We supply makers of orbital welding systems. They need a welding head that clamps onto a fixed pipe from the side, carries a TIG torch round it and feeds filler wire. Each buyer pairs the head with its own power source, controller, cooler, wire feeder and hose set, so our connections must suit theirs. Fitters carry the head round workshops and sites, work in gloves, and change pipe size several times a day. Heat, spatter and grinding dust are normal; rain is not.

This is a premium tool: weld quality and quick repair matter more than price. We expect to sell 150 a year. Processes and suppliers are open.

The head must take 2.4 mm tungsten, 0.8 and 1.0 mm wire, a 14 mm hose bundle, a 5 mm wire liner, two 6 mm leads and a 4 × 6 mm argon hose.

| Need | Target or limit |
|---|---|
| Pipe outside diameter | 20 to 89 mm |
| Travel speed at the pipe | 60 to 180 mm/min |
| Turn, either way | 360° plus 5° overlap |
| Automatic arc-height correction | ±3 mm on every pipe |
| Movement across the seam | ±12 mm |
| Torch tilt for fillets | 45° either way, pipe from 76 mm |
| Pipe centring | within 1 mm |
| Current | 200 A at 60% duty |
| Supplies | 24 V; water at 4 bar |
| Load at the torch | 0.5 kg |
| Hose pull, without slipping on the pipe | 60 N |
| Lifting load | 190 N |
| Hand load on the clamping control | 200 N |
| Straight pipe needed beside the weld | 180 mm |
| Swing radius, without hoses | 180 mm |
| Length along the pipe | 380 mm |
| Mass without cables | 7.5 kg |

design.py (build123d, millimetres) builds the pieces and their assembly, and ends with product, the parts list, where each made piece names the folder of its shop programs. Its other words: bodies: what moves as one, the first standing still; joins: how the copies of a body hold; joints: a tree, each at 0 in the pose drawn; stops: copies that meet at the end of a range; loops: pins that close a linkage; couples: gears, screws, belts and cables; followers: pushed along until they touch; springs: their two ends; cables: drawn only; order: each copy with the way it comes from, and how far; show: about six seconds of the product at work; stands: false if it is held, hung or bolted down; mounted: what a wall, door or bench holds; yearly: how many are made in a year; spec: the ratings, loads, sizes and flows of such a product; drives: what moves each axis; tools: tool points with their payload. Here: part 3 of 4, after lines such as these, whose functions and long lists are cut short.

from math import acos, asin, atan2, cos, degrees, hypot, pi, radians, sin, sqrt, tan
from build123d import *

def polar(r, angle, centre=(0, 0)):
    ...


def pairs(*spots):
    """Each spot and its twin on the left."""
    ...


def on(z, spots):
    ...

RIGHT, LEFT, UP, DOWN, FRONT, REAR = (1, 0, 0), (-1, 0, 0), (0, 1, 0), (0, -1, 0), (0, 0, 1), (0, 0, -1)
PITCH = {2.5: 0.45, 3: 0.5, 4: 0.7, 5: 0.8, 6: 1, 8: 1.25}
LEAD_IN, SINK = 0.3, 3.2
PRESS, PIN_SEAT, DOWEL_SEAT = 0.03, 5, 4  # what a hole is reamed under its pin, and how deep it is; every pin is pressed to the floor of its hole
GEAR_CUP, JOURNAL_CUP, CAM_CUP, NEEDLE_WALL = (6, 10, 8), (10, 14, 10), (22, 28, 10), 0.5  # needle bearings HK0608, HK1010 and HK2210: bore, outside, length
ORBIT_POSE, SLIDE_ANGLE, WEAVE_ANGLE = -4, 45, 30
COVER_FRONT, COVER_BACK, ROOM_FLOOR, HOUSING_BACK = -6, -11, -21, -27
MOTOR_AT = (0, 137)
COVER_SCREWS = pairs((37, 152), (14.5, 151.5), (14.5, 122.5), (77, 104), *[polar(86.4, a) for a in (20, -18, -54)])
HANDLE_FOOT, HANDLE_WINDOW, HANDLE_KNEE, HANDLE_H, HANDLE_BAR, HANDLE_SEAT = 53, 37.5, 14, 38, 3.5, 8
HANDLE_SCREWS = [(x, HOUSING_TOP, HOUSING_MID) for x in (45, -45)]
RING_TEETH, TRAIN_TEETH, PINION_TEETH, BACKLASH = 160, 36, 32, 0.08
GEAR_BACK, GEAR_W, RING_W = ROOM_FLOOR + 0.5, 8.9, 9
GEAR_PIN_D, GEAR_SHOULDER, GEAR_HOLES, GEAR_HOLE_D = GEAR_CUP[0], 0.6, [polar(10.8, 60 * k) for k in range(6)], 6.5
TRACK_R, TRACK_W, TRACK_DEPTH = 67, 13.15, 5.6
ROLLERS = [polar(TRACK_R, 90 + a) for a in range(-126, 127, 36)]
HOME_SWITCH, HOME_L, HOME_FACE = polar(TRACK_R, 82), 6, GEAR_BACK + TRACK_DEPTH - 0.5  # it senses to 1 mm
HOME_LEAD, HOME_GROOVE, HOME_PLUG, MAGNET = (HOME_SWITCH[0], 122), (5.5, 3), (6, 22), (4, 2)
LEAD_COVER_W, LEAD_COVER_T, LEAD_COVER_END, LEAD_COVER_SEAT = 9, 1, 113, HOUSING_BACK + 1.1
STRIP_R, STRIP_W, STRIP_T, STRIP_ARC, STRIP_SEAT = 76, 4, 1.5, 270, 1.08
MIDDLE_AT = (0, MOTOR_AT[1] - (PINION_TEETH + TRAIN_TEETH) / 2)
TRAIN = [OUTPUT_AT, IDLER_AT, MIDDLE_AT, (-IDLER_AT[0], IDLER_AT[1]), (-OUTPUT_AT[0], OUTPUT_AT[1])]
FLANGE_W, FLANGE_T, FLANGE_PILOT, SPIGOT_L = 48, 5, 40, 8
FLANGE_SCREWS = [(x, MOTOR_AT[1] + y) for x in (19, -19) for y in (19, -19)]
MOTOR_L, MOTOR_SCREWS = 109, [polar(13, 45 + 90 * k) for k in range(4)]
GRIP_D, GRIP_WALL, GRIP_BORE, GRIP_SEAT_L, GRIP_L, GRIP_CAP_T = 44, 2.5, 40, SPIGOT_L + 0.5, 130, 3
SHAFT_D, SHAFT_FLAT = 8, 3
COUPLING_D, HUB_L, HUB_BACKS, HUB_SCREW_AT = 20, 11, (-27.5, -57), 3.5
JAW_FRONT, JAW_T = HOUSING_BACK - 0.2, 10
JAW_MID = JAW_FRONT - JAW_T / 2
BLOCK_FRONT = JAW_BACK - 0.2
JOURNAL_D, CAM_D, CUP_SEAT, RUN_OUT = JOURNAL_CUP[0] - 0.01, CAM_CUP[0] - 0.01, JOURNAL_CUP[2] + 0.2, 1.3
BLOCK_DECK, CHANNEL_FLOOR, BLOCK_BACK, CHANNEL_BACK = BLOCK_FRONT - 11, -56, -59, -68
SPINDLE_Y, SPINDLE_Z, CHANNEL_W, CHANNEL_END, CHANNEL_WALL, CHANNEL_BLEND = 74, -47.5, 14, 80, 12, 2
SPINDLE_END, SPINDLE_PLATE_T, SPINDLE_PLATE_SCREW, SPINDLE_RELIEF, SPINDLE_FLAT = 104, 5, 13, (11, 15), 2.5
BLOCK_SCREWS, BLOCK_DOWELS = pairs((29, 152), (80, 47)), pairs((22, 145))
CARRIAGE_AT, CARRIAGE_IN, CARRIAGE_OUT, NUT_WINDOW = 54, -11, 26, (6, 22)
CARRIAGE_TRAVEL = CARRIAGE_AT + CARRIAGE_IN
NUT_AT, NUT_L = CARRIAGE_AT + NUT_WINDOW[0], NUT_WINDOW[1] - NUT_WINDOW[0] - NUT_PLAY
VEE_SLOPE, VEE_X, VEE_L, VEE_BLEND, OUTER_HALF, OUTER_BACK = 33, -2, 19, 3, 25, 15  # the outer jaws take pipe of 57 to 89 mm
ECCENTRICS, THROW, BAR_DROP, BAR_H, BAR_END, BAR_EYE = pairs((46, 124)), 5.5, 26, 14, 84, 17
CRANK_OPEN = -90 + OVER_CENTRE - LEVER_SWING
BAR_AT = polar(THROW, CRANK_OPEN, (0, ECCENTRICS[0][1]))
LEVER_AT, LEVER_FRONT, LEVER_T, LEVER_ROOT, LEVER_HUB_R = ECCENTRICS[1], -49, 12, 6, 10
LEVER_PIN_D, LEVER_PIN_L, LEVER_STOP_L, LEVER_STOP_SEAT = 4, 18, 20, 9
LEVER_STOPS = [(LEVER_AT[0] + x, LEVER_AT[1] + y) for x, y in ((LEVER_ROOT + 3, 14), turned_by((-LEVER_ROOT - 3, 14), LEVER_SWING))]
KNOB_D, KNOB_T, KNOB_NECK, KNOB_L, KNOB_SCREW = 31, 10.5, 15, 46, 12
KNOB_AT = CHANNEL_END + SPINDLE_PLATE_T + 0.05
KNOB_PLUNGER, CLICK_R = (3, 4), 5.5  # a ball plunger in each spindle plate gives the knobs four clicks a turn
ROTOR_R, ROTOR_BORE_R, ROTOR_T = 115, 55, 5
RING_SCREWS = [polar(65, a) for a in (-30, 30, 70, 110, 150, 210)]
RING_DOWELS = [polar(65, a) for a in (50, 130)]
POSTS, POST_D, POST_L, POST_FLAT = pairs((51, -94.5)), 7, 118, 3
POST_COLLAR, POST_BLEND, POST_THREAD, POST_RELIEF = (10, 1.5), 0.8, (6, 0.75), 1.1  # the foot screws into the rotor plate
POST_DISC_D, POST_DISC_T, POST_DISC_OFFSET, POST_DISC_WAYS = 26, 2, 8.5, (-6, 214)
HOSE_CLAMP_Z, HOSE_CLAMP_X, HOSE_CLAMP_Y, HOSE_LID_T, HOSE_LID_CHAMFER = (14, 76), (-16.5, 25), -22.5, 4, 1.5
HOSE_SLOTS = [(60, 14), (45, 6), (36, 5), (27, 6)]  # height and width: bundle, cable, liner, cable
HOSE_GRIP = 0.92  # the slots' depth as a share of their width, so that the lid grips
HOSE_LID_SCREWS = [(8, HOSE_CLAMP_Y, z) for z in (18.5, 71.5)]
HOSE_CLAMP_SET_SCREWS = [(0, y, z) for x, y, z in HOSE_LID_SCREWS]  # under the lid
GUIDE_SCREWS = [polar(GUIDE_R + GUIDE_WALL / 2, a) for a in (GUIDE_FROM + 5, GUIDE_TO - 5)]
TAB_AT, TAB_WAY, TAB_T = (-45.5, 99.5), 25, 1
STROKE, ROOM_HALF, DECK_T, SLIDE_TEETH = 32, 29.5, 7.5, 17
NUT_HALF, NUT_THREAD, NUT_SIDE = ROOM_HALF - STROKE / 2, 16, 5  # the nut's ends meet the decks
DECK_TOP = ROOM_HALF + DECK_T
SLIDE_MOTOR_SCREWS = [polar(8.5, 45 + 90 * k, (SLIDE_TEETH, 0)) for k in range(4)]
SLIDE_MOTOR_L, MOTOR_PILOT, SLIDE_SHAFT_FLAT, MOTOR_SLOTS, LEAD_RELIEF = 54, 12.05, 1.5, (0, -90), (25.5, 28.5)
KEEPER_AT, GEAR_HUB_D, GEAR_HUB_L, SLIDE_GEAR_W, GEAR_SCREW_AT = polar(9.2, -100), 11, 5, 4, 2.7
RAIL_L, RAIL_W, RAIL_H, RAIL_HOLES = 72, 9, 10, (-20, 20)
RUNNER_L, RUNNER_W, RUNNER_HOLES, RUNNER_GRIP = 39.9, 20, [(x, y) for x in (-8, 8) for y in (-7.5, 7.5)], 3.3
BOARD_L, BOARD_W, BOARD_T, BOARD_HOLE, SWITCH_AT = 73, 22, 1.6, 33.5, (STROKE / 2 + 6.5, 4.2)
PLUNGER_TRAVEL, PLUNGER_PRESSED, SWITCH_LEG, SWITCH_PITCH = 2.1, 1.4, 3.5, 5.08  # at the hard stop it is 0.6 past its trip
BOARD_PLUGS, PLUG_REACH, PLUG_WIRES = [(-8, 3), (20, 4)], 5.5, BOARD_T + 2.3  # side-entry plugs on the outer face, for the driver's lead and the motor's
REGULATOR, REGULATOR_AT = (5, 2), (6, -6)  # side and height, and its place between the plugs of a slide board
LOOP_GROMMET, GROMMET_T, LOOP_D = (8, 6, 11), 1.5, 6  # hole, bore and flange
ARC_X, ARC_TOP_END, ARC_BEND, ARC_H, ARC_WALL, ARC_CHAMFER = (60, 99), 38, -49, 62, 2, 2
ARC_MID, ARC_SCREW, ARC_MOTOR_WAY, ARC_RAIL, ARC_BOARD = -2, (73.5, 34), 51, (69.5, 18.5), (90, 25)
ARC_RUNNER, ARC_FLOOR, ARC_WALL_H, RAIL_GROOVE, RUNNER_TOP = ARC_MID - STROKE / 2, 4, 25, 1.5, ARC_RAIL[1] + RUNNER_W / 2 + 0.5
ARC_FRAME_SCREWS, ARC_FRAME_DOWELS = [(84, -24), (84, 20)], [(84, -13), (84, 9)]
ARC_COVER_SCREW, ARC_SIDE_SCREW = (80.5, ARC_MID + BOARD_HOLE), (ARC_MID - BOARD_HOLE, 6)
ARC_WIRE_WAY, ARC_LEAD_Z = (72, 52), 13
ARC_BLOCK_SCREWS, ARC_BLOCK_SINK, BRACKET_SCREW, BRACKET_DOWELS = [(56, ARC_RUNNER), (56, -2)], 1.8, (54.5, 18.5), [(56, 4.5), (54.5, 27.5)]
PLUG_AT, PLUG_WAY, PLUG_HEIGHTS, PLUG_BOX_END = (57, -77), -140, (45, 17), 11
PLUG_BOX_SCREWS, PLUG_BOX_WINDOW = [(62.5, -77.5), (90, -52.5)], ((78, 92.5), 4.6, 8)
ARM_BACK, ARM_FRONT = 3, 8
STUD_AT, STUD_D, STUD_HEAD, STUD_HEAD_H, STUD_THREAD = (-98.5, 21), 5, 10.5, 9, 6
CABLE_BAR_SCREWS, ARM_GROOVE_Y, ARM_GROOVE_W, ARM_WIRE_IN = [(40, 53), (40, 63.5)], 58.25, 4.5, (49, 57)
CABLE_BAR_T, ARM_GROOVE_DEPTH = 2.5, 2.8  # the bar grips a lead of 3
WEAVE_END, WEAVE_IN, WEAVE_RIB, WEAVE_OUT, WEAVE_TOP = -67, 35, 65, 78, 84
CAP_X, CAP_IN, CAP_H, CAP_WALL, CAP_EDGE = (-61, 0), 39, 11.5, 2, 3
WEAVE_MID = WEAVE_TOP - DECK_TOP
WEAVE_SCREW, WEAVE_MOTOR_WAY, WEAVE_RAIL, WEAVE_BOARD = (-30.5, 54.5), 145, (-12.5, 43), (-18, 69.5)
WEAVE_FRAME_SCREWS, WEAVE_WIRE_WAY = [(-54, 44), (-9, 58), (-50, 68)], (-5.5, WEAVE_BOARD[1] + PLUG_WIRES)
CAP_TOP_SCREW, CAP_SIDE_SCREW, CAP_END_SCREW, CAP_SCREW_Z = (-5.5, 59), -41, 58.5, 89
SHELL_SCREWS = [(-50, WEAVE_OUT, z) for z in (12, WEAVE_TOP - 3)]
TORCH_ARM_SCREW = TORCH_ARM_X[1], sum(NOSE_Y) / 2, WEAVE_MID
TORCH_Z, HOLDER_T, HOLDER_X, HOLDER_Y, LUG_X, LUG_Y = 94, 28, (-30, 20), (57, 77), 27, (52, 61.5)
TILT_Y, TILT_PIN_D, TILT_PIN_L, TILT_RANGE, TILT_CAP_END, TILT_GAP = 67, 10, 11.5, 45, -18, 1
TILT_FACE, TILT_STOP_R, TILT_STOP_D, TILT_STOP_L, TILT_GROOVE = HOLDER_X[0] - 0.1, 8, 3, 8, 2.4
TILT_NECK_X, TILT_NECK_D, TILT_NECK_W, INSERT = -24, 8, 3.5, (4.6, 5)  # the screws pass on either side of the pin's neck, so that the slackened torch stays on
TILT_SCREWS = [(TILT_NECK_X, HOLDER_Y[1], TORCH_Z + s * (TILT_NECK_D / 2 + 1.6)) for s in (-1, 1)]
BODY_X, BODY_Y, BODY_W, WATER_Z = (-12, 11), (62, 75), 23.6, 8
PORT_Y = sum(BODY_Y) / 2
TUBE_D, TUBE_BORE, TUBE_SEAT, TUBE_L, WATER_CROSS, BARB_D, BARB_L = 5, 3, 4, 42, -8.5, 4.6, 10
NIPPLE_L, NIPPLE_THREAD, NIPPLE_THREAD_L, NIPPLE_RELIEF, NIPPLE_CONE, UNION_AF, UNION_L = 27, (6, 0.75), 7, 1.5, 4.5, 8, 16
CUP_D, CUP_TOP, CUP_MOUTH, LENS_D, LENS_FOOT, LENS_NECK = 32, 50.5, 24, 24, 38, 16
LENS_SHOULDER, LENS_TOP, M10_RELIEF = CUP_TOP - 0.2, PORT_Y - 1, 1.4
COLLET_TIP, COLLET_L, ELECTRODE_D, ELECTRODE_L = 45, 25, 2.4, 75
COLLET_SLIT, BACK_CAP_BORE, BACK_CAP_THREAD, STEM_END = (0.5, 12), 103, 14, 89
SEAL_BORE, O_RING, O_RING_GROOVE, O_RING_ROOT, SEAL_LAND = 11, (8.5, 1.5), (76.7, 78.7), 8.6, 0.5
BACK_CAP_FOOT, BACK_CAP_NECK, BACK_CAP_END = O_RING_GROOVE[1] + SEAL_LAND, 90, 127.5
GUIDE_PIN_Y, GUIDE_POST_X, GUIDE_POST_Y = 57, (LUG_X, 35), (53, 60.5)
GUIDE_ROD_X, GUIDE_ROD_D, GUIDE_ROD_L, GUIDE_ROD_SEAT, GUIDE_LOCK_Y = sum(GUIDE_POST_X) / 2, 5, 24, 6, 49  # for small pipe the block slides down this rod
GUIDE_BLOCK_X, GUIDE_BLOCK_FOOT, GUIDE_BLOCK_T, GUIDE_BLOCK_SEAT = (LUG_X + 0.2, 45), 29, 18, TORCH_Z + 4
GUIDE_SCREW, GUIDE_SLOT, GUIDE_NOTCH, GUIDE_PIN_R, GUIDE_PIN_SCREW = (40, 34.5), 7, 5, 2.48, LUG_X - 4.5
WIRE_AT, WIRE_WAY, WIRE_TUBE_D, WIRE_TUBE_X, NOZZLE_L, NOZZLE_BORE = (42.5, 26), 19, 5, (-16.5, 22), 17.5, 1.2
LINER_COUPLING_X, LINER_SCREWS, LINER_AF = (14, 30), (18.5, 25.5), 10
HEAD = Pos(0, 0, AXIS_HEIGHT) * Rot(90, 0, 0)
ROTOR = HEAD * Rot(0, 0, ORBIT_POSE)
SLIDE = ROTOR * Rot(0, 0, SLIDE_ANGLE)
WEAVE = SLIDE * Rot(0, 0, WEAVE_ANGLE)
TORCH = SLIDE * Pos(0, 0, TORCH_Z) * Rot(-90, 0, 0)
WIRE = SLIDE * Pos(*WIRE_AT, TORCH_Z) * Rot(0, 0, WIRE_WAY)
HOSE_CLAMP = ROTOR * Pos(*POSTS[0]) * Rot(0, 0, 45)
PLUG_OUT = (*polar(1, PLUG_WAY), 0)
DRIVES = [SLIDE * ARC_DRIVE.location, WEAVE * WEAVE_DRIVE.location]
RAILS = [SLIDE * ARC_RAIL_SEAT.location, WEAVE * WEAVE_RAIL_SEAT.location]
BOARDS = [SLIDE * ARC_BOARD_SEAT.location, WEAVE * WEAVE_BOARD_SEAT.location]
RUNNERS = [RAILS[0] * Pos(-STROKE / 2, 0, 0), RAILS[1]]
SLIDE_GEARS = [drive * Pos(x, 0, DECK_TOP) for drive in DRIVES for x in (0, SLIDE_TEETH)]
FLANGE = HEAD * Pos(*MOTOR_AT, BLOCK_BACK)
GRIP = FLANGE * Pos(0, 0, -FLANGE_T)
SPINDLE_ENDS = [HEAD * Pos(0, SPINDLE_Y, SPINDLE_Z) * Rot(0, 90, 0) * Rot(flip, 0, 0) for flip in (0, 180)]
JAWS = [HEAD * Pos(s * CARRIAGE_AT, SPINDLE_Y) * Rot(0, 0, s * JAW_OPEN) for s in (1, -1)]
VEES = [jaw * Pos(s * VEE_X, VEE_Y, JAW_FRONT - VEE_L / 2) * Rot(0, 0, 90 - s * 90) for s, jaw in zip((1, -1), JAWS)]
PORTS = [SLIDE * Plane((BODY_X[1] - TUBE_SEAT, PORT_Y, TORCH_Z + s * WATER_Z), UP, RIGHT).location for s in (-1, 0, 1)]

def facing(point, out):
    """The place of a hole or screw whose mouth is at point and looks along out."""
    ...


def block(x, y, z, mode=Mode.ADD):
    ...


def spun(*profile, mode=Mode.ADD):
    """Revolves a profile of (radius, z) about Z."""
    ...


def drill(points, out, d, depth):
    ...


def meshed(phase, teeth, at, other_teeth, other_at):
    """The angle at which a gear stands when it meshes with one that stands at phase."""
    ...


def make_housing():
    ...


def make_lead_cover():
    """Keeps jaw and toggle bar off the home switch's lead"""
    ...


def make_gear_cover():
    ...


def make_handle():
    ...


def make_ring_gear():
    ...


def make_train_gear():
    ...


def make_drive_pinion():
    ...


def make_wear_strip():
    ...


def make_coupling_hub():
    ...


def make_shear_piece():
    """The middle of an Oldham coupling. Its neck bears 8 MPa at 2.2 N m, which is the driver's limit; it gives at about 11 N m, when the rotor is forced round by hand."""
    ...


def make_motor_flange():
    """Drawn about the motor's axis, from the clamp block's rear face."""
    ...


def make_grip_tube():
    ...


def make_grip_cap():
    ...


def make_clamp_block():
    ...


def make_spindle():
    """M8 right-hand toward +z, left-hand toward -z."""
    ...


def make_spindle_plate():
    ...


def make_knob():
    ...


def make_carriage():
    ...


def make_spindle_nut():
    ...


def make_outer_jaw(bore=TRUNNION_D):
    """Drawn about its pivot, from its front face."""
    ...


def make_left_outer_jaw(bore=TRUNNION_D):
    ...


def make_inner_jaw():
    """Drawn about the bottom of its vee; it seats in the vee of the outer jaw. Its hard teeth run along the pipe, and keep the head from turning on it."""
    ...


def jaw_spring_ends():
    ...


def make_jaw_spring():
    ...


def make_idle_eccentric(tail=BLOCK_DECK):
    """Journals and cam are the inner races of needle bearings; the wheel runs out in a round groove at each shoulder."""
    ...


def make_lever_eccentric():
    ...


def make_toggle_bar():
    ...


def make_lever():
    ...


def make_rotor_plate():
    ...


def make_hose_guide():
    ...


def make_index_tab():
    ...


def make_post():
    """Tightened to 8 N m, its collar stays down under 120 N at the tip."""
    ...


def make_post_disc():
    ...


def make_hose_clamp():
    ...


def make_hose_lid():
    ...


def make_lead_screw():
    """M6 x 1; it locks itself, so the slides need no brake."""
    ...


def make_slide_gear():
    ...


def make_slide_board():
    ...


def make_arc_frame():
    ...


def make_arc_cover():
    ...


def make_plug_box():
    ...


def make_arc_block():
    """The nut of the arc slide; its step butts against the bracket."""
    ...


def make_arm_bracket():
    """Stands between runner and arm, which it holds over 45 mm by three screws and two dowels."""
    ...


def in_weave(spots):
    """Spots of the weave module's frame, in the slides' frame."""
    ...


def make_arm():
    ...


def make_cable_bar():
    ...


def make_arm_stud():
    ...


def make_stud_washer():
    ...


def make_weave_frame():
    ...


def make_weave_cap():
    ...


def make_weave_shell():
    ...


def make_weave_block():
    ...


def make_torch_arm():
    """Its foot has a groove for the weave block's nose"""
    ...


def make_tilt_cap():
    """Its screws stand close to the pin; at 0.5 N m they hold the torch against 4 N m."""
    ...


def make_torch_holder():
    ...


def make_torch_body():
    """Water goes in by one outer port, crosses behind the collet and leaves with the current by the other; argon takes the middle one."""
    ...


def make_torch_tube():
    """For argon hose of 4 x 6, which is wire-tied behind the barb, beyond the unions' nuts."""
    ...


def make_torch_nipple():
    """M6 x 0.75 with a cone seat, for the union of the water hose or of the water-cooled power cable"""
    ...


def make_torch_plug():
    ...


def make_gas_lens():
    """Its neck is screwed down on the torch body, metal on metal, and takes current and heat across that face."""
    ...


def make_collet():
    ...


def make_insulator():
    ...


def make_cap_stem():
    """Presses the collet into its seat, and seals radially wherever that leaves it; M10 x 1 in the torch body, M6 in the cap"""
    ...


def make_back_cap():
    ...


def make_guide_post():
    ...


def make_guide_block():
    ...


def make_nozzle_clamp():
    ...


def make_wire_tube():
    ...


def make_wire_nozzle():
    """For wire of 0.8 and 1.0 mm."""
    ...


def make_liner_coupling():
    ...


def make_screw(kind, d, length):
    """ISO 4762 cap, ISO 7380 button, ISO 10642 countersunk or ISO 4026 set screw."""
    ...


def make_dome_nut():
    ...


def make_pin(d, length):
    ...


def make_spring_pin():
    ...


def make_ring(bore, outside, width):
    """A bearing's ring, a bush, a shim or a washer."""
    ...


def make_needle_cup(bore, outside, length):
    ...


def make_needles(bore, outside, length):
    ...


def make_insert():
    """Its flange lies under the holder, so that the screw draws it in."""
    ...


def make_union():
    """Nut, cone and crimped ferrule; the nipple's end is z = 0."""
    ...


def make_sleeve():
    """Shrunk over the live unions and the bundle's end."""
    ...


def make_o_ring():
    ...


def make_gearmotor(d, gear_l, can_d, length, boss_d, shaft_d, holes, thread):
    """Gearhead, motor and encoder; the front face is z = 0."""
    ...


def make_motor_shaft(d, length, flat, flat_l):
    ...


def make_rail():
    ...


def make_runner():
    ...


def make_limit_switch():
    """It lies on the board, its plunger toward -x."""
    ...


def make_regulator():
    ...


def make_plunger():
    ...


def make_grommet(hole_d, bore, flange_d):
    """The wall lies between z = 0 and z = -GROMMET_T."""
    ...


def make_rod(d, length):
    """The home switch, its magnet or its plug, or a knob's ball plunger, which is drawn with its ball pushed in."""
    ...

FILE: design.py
def make_socket():
    with BuildPart() as socket:
        spun((0, -8), (6.5, -8), (6.5, -5), (8, -5), (8, 14), (6.5, 14), (6.5, 5), (0, 5))
        with BuildSketch():
            RegularPolygon(9, 6, major_radius=False)
        extrude(amount=5)
    return socket.part


def make_plug():
    with BuildPart() as plug:
        spun((0, 5.2), (6.4, 5.2), (6.4, 14), (8, 14), (8, 8.5), (10, 8.5), (10, 18), (9, 18.5), (9, 24), (7.3, 38), (5, 39), (5, 47), (3, 47), (3, 40), (0, 40))
        with Locations((0, 0, 13.25)), PolarLocations(10, 12):  # flutes of the coupling ring
            Box(1, 2, 9.5, mode=Mode.SUBTRACT)
        for s in (1, -1):  # ears of the cable clamp, and their screws
            block((s * 3.5, s * 8), (-2.5, 2.5), (40, 46))
            with Locations(facing((s * 6, 2.5, 43), UP)):
                Cylinder(1.9, 1.5, align=(Align.CENTER, Align.CENTER, Align.MIN))
            block((s * 6 - 0.3, s * 6 + 0.3), (3.3, 4), (41, 45), Mode.SUBTRACT)
    return plug.part


def make_cup():
    r = CUP_D / 2
    with BuildPart() as cup:
        spun((LENS_D / 2, CUP_TOP), (r, CUP_TOP), (r, 38, 5), (11.3, 33, 4), (11, CUP_MOUTH, 0.6), (9, CUP_MOUTH, 0.6), (9, 33), (LENS_D / 2, 37))
    return cup.part


def make_screen():
    with BuildPart() as screen:
        spun((1.3, 0), (10.04, 0), (10.04, 2), (1.3, 2))
        drill(on(2, [polar(r, 360 * k / n) for r, n in ((3.8, 6), (7, 12)) for k in range(n)]), FRONT, 2.4, 2)
    return screen.part


def make_electrode():
    with BuildPart() as electrode:
        spun((0, 0), (0.2, 0), (ELECTRODE_D / 2, 4), (ELECTRODE_D / 2, ELECTRODE_L), (0, ELECTRODE_L))
    return electrode.part


# ---------------------------------------------------------------- gear timing
def train_places():
    """Each gear is timed to the one before it, beginning at the ring."""
    phase, teeth, at, places = ORBIT_POSE, RING_TEETH, (0, 0), []
    for spot in TRAIN:
        phase, teeth, at = meshed(phase, teeth, at, TRAIN_TEETH, spot), TRAIN_TEETH, spot
        places.append(HEAD * Pos(*spot, GEAR_BACK) * Rot(0, 0, phase))
        if spot == MIDDLE_AT:
            pinion = HEAD * Pos(*MOTOR_AT) * Rot(0, 0, meshed(phase, teeth, at, PINION_TEETH, MOTOR_AT))
    return places, pinion


GEARS, PINION = train_places()
HUBS = [PINION * Pos(0, 0, HUB_BACKS[0]) * Rot(180, 0, 0), PINION * Pos(0, 0, HUB_BACKS[1]) * Rot(0, 0, 90)]


# ---------------------------------------------------------------- screws
def screws(kind, d, length, frame, points, out):
    return kind, d, length, [frame * facing(p, out) for p in points]


def opposed(kind, d, length, frame, r, z):
    return kind, d, length, [frame * facing((out[0] * r, 0, z), out) for out in (RIGHT, LEFT)]


def in_each(frames, kind, d, length, points, out):
    return kind, d, length, [frame * facing(p, out) for frame in frames for p in points]


SCREWS = {
    "Cover screw": screws("cap", 3, 8, HEAD, on(COVER_FRONT - SINK, COVER_SCREWS), FRONT),
    "Handle screw": screws("cap", 5, 16, HEAD, [(x, y + HANDLE_SEAT, z) for x, y, z in HANDLE_SCREWS], UP),
    "Block screw": screws("cap", 4, 30, HEAD, on(BLOCK_DECK, BLOCK_SCREWS), REAR),
    "Flange screw": screws("cap", 4, 12, HEAD, on(BLOCK_BACK - FLANGE_T, FLANGE_SCREWS), REAR),
    "Motor screw": screws("cap", 3, 12, FLANGE, on(-6, MOTOR_SCREWS), FRONT),
    "Hub screw": in_each(HUBS, "set", 4, 6, [(SHAFT_FLAT + 6, 0, HUB_SCREW_AT)], RIGHT),
    "Grip screw": opposed("button", 3, 6, GRIP, GRIP_D / 2, -SPIGOT_L / 2),
    "Grip cap screw": opposed("button", 3, 6, GRIP, GRIP_D / 2, SPIGOT_L / 2 - GRIP_L),
    "Spindle plate screw": in_each(SPINDLE_ENDS, "cap", 3, 10, [(0, s * SPINDLE_PLATE_SCREW, CHANNEL_END + SPINDLE_PLATE_T) for s in (-1, 1)], FRONT),
    "Knob screw": in_each(SPINDLE_ENDS, "set", 4, 5, [(KNOB_NECK / 2, 0, KNOB_AT + KNOB_SCREW)], RIGHT),
    "Jaw screw": in_each(VEES, "cap", 5, 16, [(OUTER_BACK - VEE_X, 0, 0)], RIGHT),
    "Ring screw": screws("cap", 3, 8, ROTOR, on(-SINK, RING_SCREWS), FRONT),
    "Hose guide screw": screws("sunk", 3, 10, SLIDE, on(-ROTOR_T, GUIDE_SCREWS), REAR),
    "Plug box screw": screws("sunk", 3, 10, SLIDE, on(-ROTOR_T, PLUG_BOX_SCREWS), REAR),
    "Stud screw": screws("sunk", 3, 10, SLIDE, on(-ROTOR_T, [STUD_AT]), REAR),
    "Tab screw": screws("button", 2.5, 5, SLIDE, on(TAB_T, [TAB_AT]), FRONT),
    "Hose lid screw": screws("sunk", 3, 10, HOSE_CLAMP, [(x, y - HOSE_LID_T, z) for x, y, z in HOSE_LID_SCREWS], DOWN),
    "Hose clamp screw": screws("set", 5, 10, HOSE_CLAMP, [(x, -POST_D / 2 - 10, z) for x, y, z in HOSE_CLAMP_SET_SCREWS], DOWN),
    "Keeper screw": in_each(DRIVES, "button", 3, 6, on(DECK_TOP + 0.5, [KEEPER_AT]), FRONT),
    "Slide motor screw": in_each(DRIVES, "cap", 2.5, 12, on(DECK_TOP, SLIDE_MOTOR_SCREWS), FRONT),
    "Gear screw": in_each(SLIDE_GEARS, "set", 3, 4, [(0, GEAR_HUB_D / 2, GEAR_SCREW_AT)], UP),
    "Rail screw": in_each(RAILS, "cap", 3, 8, [(x, 0, 3) for x in RAIL_HOLES], FRONT),
    "Board screw": in_each(BOARDS, "button", 2.5, 6, on(BOARD_T, pairs((BOARD_HOLE, 0))), FRONT),
    "Runner screw": in_each(RUNNERS, "cap", 3, 6, on(RAIL_H + RUNNER_GRIP, RUNNER_HOLES), FRONT),
    "Arc frame screw": screws("cap", 4, 8, SLIDE, on(ARC_FLOOR, ARC_FRAME_SCREWS), FRONT),
    "Arc top screw": screws("button", 3, 6, SLIDE, on(ARC_H, [ARC_COVER_SCREW]), FRONT),
    "Arc side screw": screws("button", 3, 6, SLIDE, [(ARC_X[1], *ARC_SIDE_SCREW)], RIGHT),
    "Arc block screw": screws("button", 3, 30, SLIDE, on(ARM_BACK + ARC_BLOCK_SINK, ARC_BLOCK_SCREWS), REAR),
    "Bracket screw": screws("sunk", 4, 10, SLIDE, on(ARM_BACK, [BRACKET_SCREW]), REAR),
    "Cable bar screw": screws("button", 2.5, 6, SLIDE, on(ARM_FRONT - 1.4, CABLE_BAR_SCREWS), FRONT),
    "Weave frame screw": screws("sunk", 4, 12, WEAVE, on(ARM_BACK, WEAVE_FRAME_SCREWS), REAR),
    "Shell screw": screws("button", 2.5, 5, WEAVE, SHELL_SCREWS, UP),
    "Cap top screw": screws("button", 3, 6, WEAVE, on(WEAVE_TOP + CAP_H, [CAP_TOP_SCREW]), FRONT),
    "Cap side screw": screws("button", 2.5, 6, WEAVE, [(CAP_SIDE_SCREW, CAP_IN, CAP_SCREW_Z)], DOWN),
    "Cap end screw": screws("button", 2.5, 5, WEAVE, [(CAP_X[0], CAP_END_SCREW, CAP_SCREW_Z)], LEFT),
    "Torch arm screw": screws("sunk", 5, 16, WEAVE, [TORCH_ARM_SCREW], RIGHT),
    "Tilt screw": screws("cap", 3, 16, SLIDE, [(x, y - SINK, z) for x, y, z in TILT_SCREWS], UP),
    "Guide pin screw": screws("set", 3, 10, SLIDE, [(GUIDE_PIN_SCREW, GUIDE_PIN_Y, TORCH_Z - GUIDE_PIN_R - 10)], REAR),
    "Guide lock screw": screws("set", 4, 6, SLIDE, [(GUIDE_ROD_X, GUIDE_LOCK_Y, TORCH_Z - GUIDE_ROD_D / 2 - 6)], REAR),
    "Wire height screw": screws("cap", 3, 12, SLIDE, on(TORCH_Z + GUIDE_BLOCK_T / 2 + 0.5, [GUIDE_SCREW]), FRONT),
    "Wire tube screw": screws("cap", 4, 10, WIRE, [(0, -WIRE_TUBE_D / 2 - 10, 0)], DOWN),
    "Liner screw": screws("set", 3, 3, WIRE, [(x, 0, WIRE_TUBE_D / 2 + 3) for x in LINER_SCREWS], FRONT),
}
STANDARD = {"cap": "ISO4762", "button": "ISO7380", "sunk": "ISO10642", "set": "ISO4026"}


def fitted(name):
    kind, d, length, places = SCREWS[name]
    screw = make_screw(kind, d, length)
    return [place * screw for place in places]


MOTOR_FACE, GRIP_SOCKET_END = BLOCK_BACK - FLANGE_T - SPIGOT_L, BLOCK_BACK - FLANGE_T - GRIP_L - GRIP_CAP_T + 8
SOCKETS = [SLIDE * facing((*PLUG_AT, z), PLUG_OUT) for z in PLUG_HEIGHTS]
SPRING_ENDS = [[(s * (CARRIAGE_AT + x), SPINDLE_Y + y, JAW_MID) for x, y in jaw_spring_ends()] for s in (1, -1)]
BEARINGS_624 = [*[HEAD * Pos(*spot, GEAR_BACK) for spot in ROLLERS], *[drive * Pos(0, 0, DECK_TOP - 5) for drive in DRIVES]]
BEARINGS_684 = [*[drive * Pos(0, 0, 1 - DECK_TOP) for drive in DRIVES], HEAD * Pos(*MOTOR_AT, COVER_BACK)]
SWITCHES = [place * Rot(0, 180, 0) * Pos(s * SWITCH_AT[0], SWITCH_AT[1]) * Rot(0, 0, 90 - s * 90) for place in BOARDS for s in (1, -1)]
PLUNGERS = [PLUNGER_PRESSED, 0, 0, 0]
GEAR_CUPS = [place * Pos(0, 0, GEAR_SHOULDER + GEAR_CUP[2] / 2) for place in GEARS]
JOURNAL_CUPS = [HEAD * Pos(*spot, z + s * (CUP_SEAT - JOURNAL_CUP[2] / 2)) for z, s in ((HOUSING_BACK, 1), (BLOCK_FRONT, -1)) for spot in ECCENTRICS]
CAM_CUPS = [HEAD * Pos(x + BAR_AT[0], BAR_AT[1], JAW_MID) for x, y in ECCENTRICS]
HOME_PLUG_ENDS = [(HOUSING_BACK + BLOCK_BACK + s * HOME_PLUG[1]) / 2 for s in (1, -1)]
WASHERS = [*[drive * Pos(*KEEPER_AT, DECK_TOP) for drive in DRIVES], SLIDE * Pos(*GUIDE_SCREW, TORCH_Z + GUIDE_BLOCK_T / 2)]
REGULATORS = [*[board * Pos(*REGULATOR_AT, BOARD_T) for board in BOARDS], HEAD * facing((MOTOR_AT[0] - 5.5, MOTOR_AT[1], MOTOR_FACE - MOTOR_L), REAR)]
ALONG_WIRE = WIRE * Pos(WIRE_TUBE_X[0], 0, 0) * Rot(0, 90, 0)

if __name__ == "__main__":
    gear, slide_gear, knob, carriage, inner_jaw = make_train_gear(), make_slide_gear(), make_knob(), make_carriage(), make_inner_jaw()
    slide_motor = make_gearmotor(22, 22, 22, SLIDE_MOTOR_L, 12, 4, [(x - SLIDE_TEETH, y) for x, y in SLIDE_MOTOR_SCREWS], 2.5)
    assembly = Compound(children=[
        HEAD * make_housing(),  # Housing-1
        HEAD * make_gear_cover(),  # Gear cover-1
        HEAD * make_handle(),  # Handle-1
        ROTOR * make_ring_gear(),  # Ring gear-1
        *[place * gear for place in GEARS],  # Train gear
        *[place * make_needle_cup(*GEAR_CUP) for place in GEAR_CUPS],  # Needle cup
        *[place * make_needles(*GEAR_CUP) for place in GEAR_CUPS],  # Needles
        *[HEAD * Pos(*spot, ROOM_FLOOR - PIN_SEAT) * make_pin(GEAR_PIN_D, 18) for spot in TRAIN],  # Gear pin
        *[HEAD * Pos(*spot, z) * make_ring(6, 12, 0.5) for z in (ROOM_FLOOR, COVER_BACK - 0.5) for spot in TRAIN],  # Shim
        *[HEAD * Pos(*spot, GEAR_BACK - PIN_SEAT) * make_pin(4, 10) for spot in ROLLERS],  # Roller pin
        *[place * make_ring(4, 6.9, 5) for place in BEARINGS_624],  # Bearing 624 inner
        *[place * make_ring(7.4, 13, 5) for place in BEARINGS_624],  # Bearing 624 outer
        *[place * make_ring(4, 5.6, 4) for place in BEARINGS_684],  # Bearing 684 inner
        *[place * make_ring(6, 9, 4) for place in BEARINGS_684],  # Bearing 684 outer
        HEAD * Pos(*MOTOR_AT, ROOM_FLOOR - 5) * make_ring(8, 10.6, 5),  # Bearing 688 inner-1
        HEAD * Pos(*MOTOR_AT, ROOM_FLOOR - 5) * make_ring(11, 16, 5),  # Bearing 688 outer-1
        *[HEAD * Pos(0, 0, z) * Rot(0, flip, 0) * make_wear_strip() for z, flip in ((ROOM_FLOOR - STRIP_SEAT, 0), (COVER_BACK + STRIP_SEAT, 180))],  # Wear strip
        HEAD * Pos(*HOME_SWITCH, HOME_FACE) * make_rod(4, HOME_L),  # Home switch-1
        ROTOR * Pos(*HOME_SWITCH, GEAR_BACK + TRACK_DEPTH + MAGNET[1]) * make_rod(*MAGNET),  # Home magnet-1
        HEAD * Pos(*HOME_LEAD, HOME_PLUG_ENDS[0]) * make_rod(*HOME_PLUG),  # Home plug-1
        HEAD * Pos(0, 0, LEAD_COVER_SEAT - LEAD_COVER_T) * make_lead_cover(),  # Lead cover-1
        PINION * make_drive_pinion(),  # Drive pinion-1
        *[place * make_coupling_hub() for place in HUBS],  # Coupling hub
        PINION * Pos(0, 0, sum(HUB_BACKS) / 2) * make_shear_piece(),  # Shear piece-1
        PINION * Pos(0, 0, MOTOR_FACE) * Rot(0, 0, 90) * make_motor_shaft(SHAFT_D, 21, SHAFT_FLAT, 15),  # Orbit motor shaft-1
        HEAD * Pos(*MOTOR_AT, MOTOR_FACE) * make_gearmotor(32, 44, 25, MOTOR_L, 21, SHAFT_D, MOTOR_SCREWS, 3),  # Orbit motor-1
        FLANGE * make_motor_flange(),  # Motor flange-1
        GRIP * make_grip_tube(),  # Grip tube-1
        GRIP * Pos(0, 0, -GRIP_L) * make_grip_cap(),  # Grip cap-1

        HEAD * make_clamp_block(),  # Clamp block-1
        *[HEAD * Pos(*spot, HOUSING_BACK + PIN_SEAT - 10) * make_pin(4, 10) for spot in BLOCK_DOWELS],  # Block dowel
        SPINDLE_ENDS[0] * make_spindle(),  # Spindle-1
        *[end * Pos(0, 0, CHANNEL_END) * make_spindle_plate() for end in SPINDLE_ENDS],  # Spindle plate
        *[end * Pos(0, CLICK_R, CHANNEL_END + SPINDLE_PLATE_T) * make_rod(*KNOB_PLUNGER) for end in SPINDLE_ENDS],  # Knob plunger
        *[end * Pos(0, 0, KNOB_AT) * knob for end in SPINDLE_ENDS],  # Knob
        SPINDLE_ENDS[0] * Pos(0, 0, NUT_AT) * make_spindle_nut(),  # Right nut-1
        SPINDLE_ENDS[1] * Pos(0, 0, NUT_AT) * make_spindle_nut(),  # Left nut-1
        *[HEAD * Pos(s * CARRIAGE_AT, SPINDLE_Y) * Rot(0, 0, 90 - s * 90) * carriage for s in (1, -1)],  # Carriage
        JAWS[0] * Pos(0, 0, JAW_FRONT) * make_outer_jaw(),  # Outer jaw-1
        JAWS[1] * Pos(0, 0, JAW_FRONT) * make_left_outer_jaw(),  # Left outer jaw-1
        *[place * inner_jaw for place in VEES],  # Inner jaw
        *[HEAD * facing(foot, Vector(top) - foot) * Pos(0, 0, 0.3) * make_jaw_spring() for foot, top in SPRING_ENDS],  # Jaw spring
        *[place * make_needle_cup(*JOURNAL_CUP) for place in JOURNAL_CUPS],  # Journal cup
        *[place * make_needles(*JOURNAL_CUP) for place in JOURNAL_CUPS],  # Journal needles
        *[place * make_needle_cup(*CAM_CUP) for place in CAM_CUPS],  # Cam cup
        *[place * make_needles(*CAM_CUP) for place in CAM_CUPS],  # Cam needles
        HEAD * Pos(*ECCENTRICS[0]) * Rot(0, 0, CRANK_OPEN) * make_idle_eccentric(),  # Idle eccentric-1
        HEAD * Pos(*LEVER_AT) * Rot(0, 0, CRANK_OPEN) * make_lever_eccentric(),  # Lever eccentric-1
        HEAD * Pos(*BAR_AT) * make_toggle_bar(),  # Toggle bar-1
        HEAD * Pos(*LEVER_AT, LEVER_FRONT) * make_lever(),  # Lever-1
        HEAD * facing((LEVER_AT[0] + LEVER_PIN_L / 2, LEVER_AT[1], LEVER_FRONT - LEVER_T / 2), RIGHT) * make_spring_pin(),  # Lever pin-1
        *[HEAD * Pos(*spot, BLOCK_DECK + LEVER_STOP_SEAT - LEVER_STOP_L) * make_pin(6, LEVER_STOP_L) for spot in LEVER_STOPS],  # Lever stop

        ROTOR * make_rotor_plate(),  # Rotor plate-1
        *[ROTOR * Pos(*spot, -ROTOR_T - DOWEL_SEAT) * make_pin(3, 8) for spot in RING_DOWELS],  # Ring dowel
        SLIDE * make_hose_guide(),  # Hose guide-1
        SLIDE * Pos(*TAB_AT) * Rot(0, 0, TAB_WAY) * make_index_tab(),  # Index tab-1
        *[ROTOR * Pos(*spot) * make_post() for spot in POSTS],  # Post
        *[ROTOR * Pos(*spot, POST_L) * Rot(0, 0, way) * make_post_disc() for spot, way in zip(POSTS, POST_DISC_WAYS)],  # Post disc
        *[ROTOR * Pos(*spot, POST_L + POST_DISC_T) * make_dome_nut() for spot in POSTS],  # Dome nut
        HOSE_CLAMP * make_hose_clamp(),  # Hose clamp-1
        HOSE_CLAMP * make_hose_lid(),  # Hose lid-1
        SLIDE * make_plug_box(),  # Plug box-1
        *[place * make_socket() for place in SOCKETS],  # Socket
        GRIP * facing((0, 0, -GRIP_L - GRIP_CAP_T), REAR) * make_socket(),  # Grip socket-1
        *[place * make_plug() for place in SOCKETS],  # Plug
        SLIDE * Pos(*STUD_AT) * make_arm_stud(),  # Arm stud-1
        SLIDE * Pos(*STUD_AT) * make_stud_washer(),  # Stud washer-1

        *[drive * make_lead_screw() for drive in DRIVES],  # Lead screw
        *[place * slide_gear for place in SLIDE_GEARS],  # Slide gear
        *[drive * Pos(SLIDE_TEETH, 0, ROOM_HALF) * slide_motor for drive in DRIVES],  # Slide motor
        *[drive * Pos(SLIDE_TEETH, 0, ROOM_HALF) * Rot(0, 0, 90) * make_motor_shaft(4, 15, SLIDE_SHAFT_FLAT, 10) for drive in DRIVES],  # Slide motor shaft
        *[place * make_rail() for place in RAILS],  # Rail
        *[place * make_runner() for place in RUNNERS],  # Runner
        *[place * make_slide_board() for place in BOARDS],  # Slide board
        *[place * make_regulator() for place in REGULATORS],  # Regulator
        *[place * make_limit_switch() for place in SWITCHES],  # Limit switch
        *[place * Pos(pressed, 0, 0) * make_plunger() for place, pressed in zip(SWITCHES, PLUNGERS)],  # Plunger
        SLIDE * facing((ARC_WIRE_WAY[0], ARC_MID + ROOM_HALF, ARC_WIRE_WAY[1]), DOWN) * make_grommet(*LOOP_GROMMET),  # Loop grommet-1
        SLIDE * make_arc_frame(),  # Arc frame-1
        *[SLIDE * Pos(*spot, -DOWEL_SEAT) * make_pin(3, 8) for spot in ARC_FRAME_DOWELS],  # Arc dowel
        SLIDE * make_arc_cover(),  # Arc cover-1
        SLIDE * make_arc_block(),  # Arc block-1
        SLIDE * make_arm_bracket(),  # Arm bracket-1
        *[SLIDE * Pos(*spot, ARM_FRONT + DOWEL_SEAT - 8) * make_pin(3, 8) for spot in BRACKET_DOWELS],  # Bracket dowel
        SLIDE * make_arm(),  # Arm-1
        SLIDE * Pos(0, 0, ARM_BACK - CABLE_BAR_T) * make_cable_bar(),  # Cable bar-1
        WEAVE * make_weave_frame(),  # Weave frame-1
        WEAVE * make_weave_cap(),  # Weave cap-1
        WEAVE * make_weave_shell(),  # Weave shell-1
        WEAVE * make_weave_block(),  # Weave block-1

        SLIDE * make_torch_arm(),  # Torch arm-1
        SLIDE * facing((HOLDER_X[0] + TILT_GROOVE - 0.2, TILT_Y, TORCH_Z - TILT_STOP_R), LEFT) * make_pin(TILT_STOP_D, TILT_STOP_L),  # Tilt stop-1
        SLIDE * make_torch_holder(),  # Torch holder-1
        SLIDE * make_tilt_cap(),  # Tilt cap-1
        *[SLIDE * facing((x, HOLDER_Y[0], z), DOWN) * make_insert() for x, y, z in TILT_SCREWS],  # Tilt insert
        SLIDE * make_torch_body(),  # Torch body-1
        PORTS[1] * make_torch_tube(),  # Torch tube-1
        *[port * make_torch_nipple() for port in PORTS[::2]],  # Torch nipple
        *[port * Pos(0, 0, NIPPLE_L) * make_union() for port in PORTS[::2]],  # Hose union
        SLIDE * make_sleeve(),  # Sleeve-1
        SLIDE * facing((WATER_CROSS, PORT_Y, TORCH_Z + BODY_W / 2 - 1.5), FRONT) * make_torch_plug(),  # Torch plug-1
        TORCH * make_gas_lens(),  # Gas lens-1
        TORCH * Pos(0, 0, LENS_FOOT) * make_screen(),  # Screen-1
        TORCH * make_insulator(),  # Insulator-1
        TORCH * make_cup(),  # Cup-1
        TORCH * make_collet(),  # Collet-1
        TORCH * Pos(0, 0, CUP_MOUTH + 2) * make_electrode(),  # Electrode-1
        TORCH * make_cap_stem(),  # Cap stem-1
        TORCH * make_back_cap(),  # Back cap-1
        TORCH * Pos(0, 0, sum(O_RING_GROOVE) / 2) * make_o_ring(),  # O-ring-1
        SLIDE * make_guide_post(),  # Guide post-1
        SLIDE * facing((GUIDE_ROD_X, GUIDE_POST_Y[0] + GUIDE_ROD_SEAT, TORCH_Z), DOWN) * make_pin(GUIDE_ROD_D, GUIDE_ROD_L),  # Guide rod-1
        SLIDE * make_guide_block(),  # Guide block-1
        *[place * make_ring(3.2, 7, 0.5) for place in WASHERS],  # Washer
        WIRE * make_nozzle_clamp(),  # Nozzle clamp-1
        ALONG_WIRE * make_wire_tube(),  # Wire tube-1
        ALONG_WIRE * make_wire_nozzle(),  # Wire nozzle-1
        WIRE * make_liner_coupling(),  # Liner coupling-1

        *fitted("Cover screw"),  # Cover screw
        *fitted("Handle screw"),  # Handle screw
        *fitted("Block screw"),  # Block screw
        *fitted("Flange screw"),  # Flange screw
        *fitted("Motor screw"),  # Motor screw
        *fitted("Hub screw"),  # Hub screw
        *fitted("Grip screw"),  # Grip screw
        *fitted("Grip cap screw"),  # Grip cap screw
        *fitted("Spindle plate screw"),  # Spindle plate screw
        *fitted("Knob screw"),  # Knob screw
        *fitted("Jaw screw"),  # Jaw screw
        *fitted("Ring screw"),  # Ring screw
        *fitted("Hose guide screw"),  # Hose guide screw
        *fitted("Plug box screw"),  # Plug box screw
        *fitted("Stud screw"),  # Stud screw
        *fitted("Tab screw"),  # Tab screw
        *fitted("Hose lid screw"),  # Hose lid screw
        *fitted("Hose clamp screw"),  # Hose clamp screw
        *fitted("Keeper screw"),  # Keeper screw
        *fitted("Slide motor screw"),  # Slide motor screw
        *fitted("Gear screw"),  # Gear screw
        *fitted("Rail screw"),  # Rail screw
        *fitted("Board screw"),  # Board screw
        *fitted("Runner screw"),  # Runner screw
        *fitted("Arc frame screw"),  # Arc frame screw
        *fitted("Arc top screw"),  # Arc top screw
        *fitted("Arc side screw"),  # Arc side screw
        *fitted("Arc block screw"),  # Arc block screw
        *fitted("Bracket screw"),  # Bracket screw
        *fitted("Cable bar screw"),  # Cable bar screw
        *fitted("Weave frame screw"),  # Weave frame screw
        *fitted("Shell screw"),  # Shell screw
        *fitted("Cap top screw"),  # Cap top screw
        *fitted("Cap side screw"),  # Cap side screw
        *fitted("Cap end screw"),  # Cap end screw
        *fitted("Torch arm screw"),  # Torch arm screw
        *fitted("Tilt screw"),  # Tilt screw
        *fitted("Guide pin screw"),  # Guide pin screw
        *fitted("Guide lock screw"),  # Guide lock screw
        *fitted("Wire height screw"),  # Wire height screw
        *fitted("Wire tube screw"),  # Wire tube screw
        *fitted("Liner screw"),  # Liner screw
    ])


# ---------------------------------------------------------------- product
def spot(frame, *p):
    return [round(v, 3) for v in (frame * Pos(*p)).position]


def way(frame, direction):
    return [round(v, 6) for v in (frame * Pos(*direction)).position - frame.position]


def copies(name, *numbers):
    return [f"{name}-{n}" for n in numbers or range(1, len(SCREWS[name][3]) + 1)]


def one(*names):
    return [f"{name}-1" for name in names]


def made(material, finish, *names, **more):
    return {name: {"folder": name.lower().replace(" ", "_"), "material": material, "finish": finish, **more} for name in names}


def bought(name, material, finish, grams, **more):
    return {"bought": name, "material": material, "finish": finish, "grams": grams, **more}


def thread(male, d, start, out, length, pitch=None):
    return {"male": male, "d": d, "pitch": pitch or PITCH[d], "from": list(start), "to": list(Vector(start) + Vector(out) * length)}


def joint(name, kind, base, frame, at=(0, 0, 0), axis=FRONT, **more):
    return {"name": name, "type": kind, "on": base, "moves": name, "at": spot(frame, *at), "axis": way(frame, axis), **more}


def put(frame, out, travel, *names, **more):
    return {"put": [n for name in names for n in ([name] if isinstance(name, str) else name)], "from": way(frame, out), "travel": travel, **more}


def group(name, first, *steps):
    return {"group": name, "steps": [{"put": [first]}, *steps]}


def cable(d, finish, *legs):
    """Each leg is a body, its frame and points in that frame."""
    points = [(body, Vector(spot(frame, *p))) for body, frame, *spots in legs for p in spots]
    ways = [(points[min(k + 1, len(points) - 1)][1] - points[max(k - 1, 0)][1]).normalized() for k in range(len(points))]
    return {"d": d, "finish": finish, "through": [[body, list(p), [round(v, 3) for v in w]] for (body, p), w in zip(points, ways)]}


def bent(r, *corners):
    """A lead's run through corners, with bends of radius r."""
    run, corners = [], [Vector(c) for c in corners]
    for a, b, c in zip(corners, corners[1:], corners[2:]):
        back, ahead = (a - b).normalized(), (c - b).normalized()
        half = radians(back.get_angle(ahead)) / 2
        run += [b + back * r / tan(half), b + (back + ahead).normalized() * r * (1 / sin(half) - 1), b + ahead * r / tan(half)]
    return [tuple(p) for p in (corners[0], *run, corners[-1])]


def board_plug(n, beyond=0):
    """Where the wires leave a slide board's plug n."""
    x, y = BOARD_PLUGS[n]
    return x, y + (2 * n - 1) * (PLUG_REACH + beyond), PLUG_WIRES


def needles(name, *numbers):
    return [f"{name} {part}-{n}" for n in numbers for part in ("cup", "needles")]


def in_slot(n, *along):
    z, width = HOSE_SLOTS[n]
    return "orbit", HOSE_CLAMP, *[(x, HOSE_CLAMP_Y + HOSE_GRIP * width / 2, z) for x in (*along, HOSE_CLAMP_X[1], 0, HOSE_CLAMP_X[0])]


def bearing(size, n):
    return [f"Bearing {size} inner-{n}", f"Bearing {size} outer-{n}"]


def slide_drive(n, motor_slot):
    """Lead screw, motor, gears and board go into slide n."""
    drive, board = DRIVES[n - 1], BOARDS[n - 1]
    steps = [put(drive, FRONT, 95, f"Lead screw-{n}"), put(drive, FRONT, 20, bearing(624, len(ROLLERS) + n)), put(drive, REAR, 8, bearing(684, n)),
             put(drive, FRONT, 5, f"Washer-{n}"), put(drive, FRONT, 15, f"Keeper screw-{n}"),
             {"put": [f"Slide motor-{n}", f"Slide motor shaft-{n}"], "path": [way(drive, (0, 0, -3)), way(drive, (*polar(45, motor_slot), 0))]},
             put(drive, FRONT, 20, copies("Slide motor screw", *range(4 * n - 3, 4 * n + 1)))]
    for k in (2 * n - 1, 2 * n):
        steps += [group(f"gear {k}", f"Slide gear-{k}", put(drive, UP, 10, f"Gear screw-{k}")), put(drive, FRONT, 15, f"@gear {k}")]
    return steps + [group(f"board {n}", f"Slide board-{n}", put(board, FRONT, 10, f"Regulator-{n}"), *[put(board, REAR, 10, f"Limit switch-{k}", f"Plunger-{k}") for k in (2 * n - 1, 2 * n)]),
                    put(board, FRONT, 30, f"@board {n}"), put(board, FRONT, 15, copies("Board screw", 2 * n - 1, 2 * n))]


ALU, BLACK, BRIGHT, BRASS, BEIGE = "aluminium 6061-T6", "#1b1b1d anodised aluminium", "stainless steel", "brass C360", "#c9ad7f plastic"
STEEL, GEAR_STEEL, TURNING_STAINLESS = "alloy steel 42CrMo4", "case-hardening steel 16MnCr5", "stainless steel 303"
ORBIT_MOTOR = "coreless planetary gear motor 32 mm with encoder, 24 V 20 W, 16 rpm, 4.5 N m"
SLIDE_MOTOR = "planetary gear motor 22 mm with encoder and flat lead, 24 V 10 W, 720 rpm, 0.08 N m"
NEEDLE_BEARINGS = [("Needle cup", "Needles", GEAR_CUP, 1.16, 0.95), ("Journal cup", "Journal needles", JOURNAL_CUP, 2.2, 1.9), ("Cam cup", "Cam needles", CAM_CUP, 4.9, 8)]
PROFILE_RAIL = "profile rail and carriage miniature 9, long, 72 long, 2.55 kN, static moments 18.6 N m"
MICROSWITCH = "sealed long-stroke microswitch 13.3 x 6.5 x 5.3, trips at 0.8 of 2.1 mm, 1 A 24 V, PCB, right-angle legs"
GEAR_NAMES = ["right output gear", "right idler", "middle gear", "left idler", "left output gear"]
EACH_GEAR, EACH_ROLLER, SIDES, SLIDES = range(1, len(TRAIN) + 1), range(1, len(ROLLERS) + 1), {1: "right", 2: "left"}, {1: "arc", 2: "weave"}
PRESET_TURN = CARRIAGE_TRAVEL / PITCH[8] * 360
OUTER_JAWS, WEAVE_RISER = one("Outer jaw", "Left outer jaw"), in_weave([WEAVE_WIRE_WAY])[0]
ARC_LEAD_X, IN_GROOVE, HOME_LEAD_Z = ARC_BOARD[0] + PLUG_WIRES, ARM_BACK + ARM_GROOVE_DEPTH / 2, HOUSING_BACK + HOME_GROOVE[1] - 1
SHOW_PIPE = 48.3
SHOW_TURN = (CARRIAGE_AT + VEE_X - SHOW_PIPE / 2 / cos(radians(VEE_SLOPE))) / PITCH[8] * 360

product = {
    "name": "Open-frame orbital TIG pipe welding head, 20 to 89 mm",
    "yearly": 150,
    "pieces": {
        **made(ALU, BLACK, "Housing", "Gear cover", "Handle", "Motor flange", "Grip tube", "Knob", "Hose guide", "Hose clamp", "Hose lid", "Arc frame",
               "Arc cover", "Arm", "Arm bracket", "Cable bar", "Weave frame", "Weave cap"),
        **made(ALU, BLACK, "Grip cap", threads=[thread(False, 16, (0, 0, -GRIP_CAP_T), FRONT, 5, 1)]),
        **made(ALU, BLACK, "Plug box", threads=[thread(False, 16, (*PLUG_AT, z), -Vector(PLUG_OUT), 8, 1) for z in PLUG_HEIGHTS]),
        **made("aluminium 5052-H32", BLACK, "Weave shell", "Lead cover"),
        **made("aluminium 7075-T6", BLACK, "Clamp block"),
        **made("aluminium 7075-T6", "aluminium", "Coupling hub"),
        **made("aluminium 7075-T6", "#cfc8b8 anodised aluminium", "Rotor plate", threads=[thread(False, POST_THREAD[0], p, REAR, ROTOR_T, POST_THREAD[1]) for p in on(0, POSTS)]),
        **made("aluminium 7075-T6", "#c9ad7f anodised aluminium", "Torch arm"),
        **made(ALU, "#d5d2ca anodised aluminium", "Guide block"),
        **made(STEEL, "blackened steel", "Ring gear", "Carriage", "Toggle bar"),
        **made(GEAR_STEEL, "steel", "Train gear", "Drive pinion", "Idle eccentric", "Lever eccentric"),
        **made("stainless steel 420", BRIGHT, "Outer jaw", "Left outer jaw", "Inner jaw"),
        **made("stainless steel 304", "polished stainless steel", "Lever"),
        **made("stainless steel 304", BRIGHT, "Index tab", "Post disc", "Jaw spring"),
        **made(TURNING_STAINLESS, BRIGHT, "Arm stud", "Guide post", "Nozzle clamp", "Liner coupling"),
        **made(STEEL, "blackened steel", "Spindle", threads=[thread(True, 8, (0, 0, s * 15), (0, 0, s), CHANNEL_END - 15) for s in (1, -1)]),
        **made(TURNING_STAINLESS, BRIGHT, "Lead screw", threads=[thread(True, 6, (0, 0, 5 - DECK_TOP), FRONT, 57.5)]),
        **made(STEEL, "nickel", "Post", threads=[thread(True, 5, (0, 0, POST_L + 1.6), FRONT, 5.9), thread(True, POST_THREAD[0], (0, 0, -POST_RELIEF), REAR, ROTOR_T - POST_RELIEF - 0.2, POST_THREAD[1])]),
        **made(TURNING_STAINLESS, BRIGHT, "Wire tube", threads=[thread(False, 3, (0, 0, 0), FRONT, 6)]),
        **made(BRASS, "brass", "Spindle plate", "Slide gear", "Torch plug"),
        **made(BRASS, "brass", "Right nut", "Left nut", threads=[thread(False, 8, (0, 0, 0), FRONT, NUT_L)]),
        **made(BRASS, "brass", "Arc block", threads=[thread(False, 6, (ARC_SCREW[0], ARC_RUNNER + NUT_HALF, ARC_SCREW[1]), DOWN, NUT_THREAD)]),
        **made(BRASS, "brass", "Weave block", threads=[thread(False, 6, (*WEAVE_SCREW, WEAVE_MID - NUT_HALF), FRONT, NUT_THREAD)]),
        **made(BRASS, "brass", "Torch body", threads=[thread(False, 10, (0, BODY_Y[0], TORCH_Z), UP, BODY_Y[1] - BODY_Y[0], 1)]),
        **made(BRASS, "brass", "Torch nipple", threads=[thread(True, NIPPLE_THREAD[0], (0, 0, NIPPLE_L), REAR, NIPPLE_THREAD_L, NIPPLE_THREAD[1])]),
        **made(BRASS, "brass", "Gas lens", threads=[thread(True, 10, (0, 0, LENS_TOP), REAR, LENS_TOP - BODY_Y[0] - M10_RELIEF, 1), thread(True, LENS_D, (0, 0, LENS_FOOT), FRONT, LENS_SHOULDER - LENS_FOOT, 1.5)]),
        **made(BRASS, "brass", "Wire nozzle", threads=[thread(True, 3, (0, 0, 1), FRONT, 4)]),
        **made("copper", "copper", "Torch tube", "Collet"),
        **made("acetal (POM)", "white plastic", "Shear piece", "Stud washer"),
        **made("phenolic laminate", "#6b4a2b plastic", "Wear strip"),
        **made("PTFE", "white plastic", "Insulator"),
        **made("phenolic laminate", BEIGE, "Torch holder", "Tilt cap"),
        **made("phenolic laminate", "black plastic", "Back cap", threads=[thread(False, 6, (0, 0, BACK_CAP_FOOT), FRONT, BACK_CAP_THREAD)]),
        **made(BRASS, "brass", "Cap stem", threads=[thread(True, 10, (0, 0, COLLET_TIP + COLLET_L), FRONT, 4.8, 1), thread(True, 6, (0, 0, STEM_END), REAR, STEM_END - BACK_CAP_FOOT - 2)]),
        **made("FR4", "green", "Slide board"),
        **{name: {"bought": f"{STANDARD[kind]} M{d}x{length}", "finish": BRIGHT} for name, (kind, d, length, places) in SCREWS.items()},
        **{f"Bearing {size} {ring}": {"bought": f"BEARING {size}"} for size in (624, 684, 688) for ring in ("inner", "outer")},
        "Roller pin": {"bought": "ISO2338 4x10"}, "Block dowel": {"bought": "ISO2338 4x10"}, "Ring dowel": {"bought": "ISO2338 3x8"}, "Arc dowel": {"bought": "ISO2338 3x8"},
        "Bracket dowel": {"bought": "ISO2338 3x8"}, "Tilt stop": {"bought": "ISO2338 3x8"}, "Guide rod": {"bought": "ISO2338 5x24"},
        "Dome nut": {"bought": "DIN1587 M5", "finish": BRIGHT}, "Washer": {"bought": "ISO7089 M3", "finish": BRIGHT}, "O-ring": {"bought": "ORING 8.5x1.5", "material": "rubber FKM"},
        **{name: bought("drawn cup needle bearing HK{0:02}{2:02}, {0} x {1} x {2}, greased".format(*size), material, "bright steel", grams) for cup, rollers, size, *masses in NEEDLE_BEARINGS
           for name, material, grams in zip((cup, rollers), ("case-hardened sheet steel", "bearing steel 100Cr6 needles in a steel cage"), masses)},
        "Gear pin": bought("hardened dowel pin 6 m6 x 18, steel, ISO 8734", "hardened steel", "ground steel", 4),
        "Lever stop": bought("hardened dowel pin 6 m6 x 20, steel, ISO 8734", "hardened steel", "ground steel", 4.4),
        "Shim": bought("shim ring 6 x 12 x 0.5, steel, DIN 988", "steel", "bright steel", 0.33),
        "Loop grommet": bought("rubber grommet for an 8 mm hole, 8 x 6, 1.5 mm panel", "rubber", "black rubber", 0.3, flexible=True),
        "Sleeve": bought("heat-shrink sleeve 24 / 8, adhesive-lined, 600 V, 46 long", "polyolefin", "black rubber", 3, flexible=True),
        "Tilt insert": bought("flanged brass threaded insert M3, knurled, 4.6 x 5, for thermosets", "brass", "brass", 0.5, threads=[thread(False, 3, (0, 0, 0.6), REAR, INSERT[1] + 0.6)]),
        "Hose union": bought("union nut M6 x 0.75 with cone and ferrule, crimped on a water hose or a water-cooled 250 A power cable", "brass", "brass", 4,
                             threads=[thread(False, NIPPLE_THREAD[0], (0, 0, 0), REAR, NIPPLE_THREAD_L - 1, NIPPLE_THREAD[1])]),
        "Lever pin": bought("slotted spring pin ISO 8752 4 x 18, heavy duty, 11.24 kN", "spring steel", "oiled spring steel", 1.05),
        "Orbit motor": bought(ORBIT_MOTOR, "steel", "steel", 360, threads=[thread(False, 3, p, REAR, 6) for p in on(0, MOTOR_SCREWS)]),
        "Orbit motor shaft": bought(ORBIT_MOTOR, "steel", "steel", 10),
        "Slide motor": bought(SLIDE_MOTOR, "steel", "steel", 85, threads=[thread(False, 2.5, (x - SLIDE_TEETH, y, 0), REAR, 6) for x, y in SLIDE_MOTOR_SCREWS]),
        "Slide motor shaft": bought(SLIDE_MOTOR, "steel", "steel", 2),
        "Rail": bought(PROFILE_RAIL, "bearing steel", "ground steel", 27),
        "Runner": bought(PROFILE_RAIL, "bearing steel", "ground steel", 26, threads=[thread(False, 3, p, REAR, 3) for p in on(RAIL_H, RUNNER_HOLES)]),
        "Limit switch": bought(MICROSWITCH, "pbt", "black plastic", 0.5),
        "Plunger": bought(MICROSWITCH, "pbt", "red plastic", 0.01),
        "Regulator": bought("step-down regulator 24 to 5 V, 0.2 A, 5 x 5 x 2, pads at its sides", "FR4", "black plastic", 0.2),
        "Knob plunger": bought("smooth spring plunger with ball 3 x 4, to press in", "stainless steel", BRIGHT, 0.2),
        "Home switch": bought("Hall switch 4 x 6, smooth barrel, 24 V, flat three-core lead", "stainless steel", BRIGHT, 0.7),
        "Home magnet": bought("samarium-cobalt disc magnet 4 x 2", "samarium cobalt", "nickel", 0.2),
        "Home plug": bought("keyed in-line plug and socket 6 x 22, 3 pins, 30 V, 1 A", "pa6", "black plastic", 1),
        "Socket": bought("round panel socket M16 x 1, 8 pins, 125 V, 5 A", "brass, nickel plated", "nickel", 14, threads=[thread(True, 16, (0, 0, 0), REAR, 5, 1), thread(True, 16, (0, 0, 5), FRONT, 9, 1)]),
        "Grip socket": bought("round panel socket M16 x 1, 10 pins, 125 V, 3 A", "brass, nickel plated", "nickel", 14, threads=[thread(True, 16, (0, 0, 0), REAR, 5, 1)]),
        "Plug": bought("round cable plug M16 x 1, 8 contacts, 125 V, 5 A", "zinc alloy, chrome plated", "chrome", 24, threads=[thread(False, 16, (0, 0, 8.5), FRONT, 5.5, 1)]),

        "Cup": bought("alumina gas cup 32 x 26.5, M24 x 1.5", "alumina ceramic", "#dc8fb8 ceramic", 28, threads=[thread(False, LENS_D, (0, 0, LENS_FOOT), FRONT, CUP_TOP - LENS_FOOT, 1.5)]),
        "Screen": bought("gas lens screen pack 20 x 2", "stainless steel", BRIGHT, 1.5),
        "Electrode": bought("tungsten electrode WC20, 2.4 mm, cut to 75", "tungsten", "dark grey metal", 6.4),
    },
    "bodies": {
        "frame": ["Housing-1"],
        "orbit": [*one("Ring gear", "Rotor plate", "Hose guide", "Index tab", "Hose clamp", "Hose lid", "Plug box", "Arm stud", "Stud washer", "Arc frame", "Arc cover", "Rail",
                       "Slide motor", "Slide board", "Keeper screw", "Washer", "Bearing 684 outer", "Regulator", "Tab screw", "Arc top screw", "Arc side screw", "Home magnet", "Loop grommet"), "Bearing 624 outer-9",
                  *[c for name in ("Ring dowel", "Arc dowel", "Post", "Post disc", "Dome nut", "Socket", "Plug", "Limit switch", "Rail screw", "Board screw") for c in copies(name, 1, 2)],
                  *[c for name in ("Ring screw", "Hose guide screw", "Plug box screw", "Stud screw", "Hose lid screw", "Hose clamp screw", "Arc frame screw") for c in copies(name)],
                  *copies("Slide motor screw", 1, 2, 3, 4)],
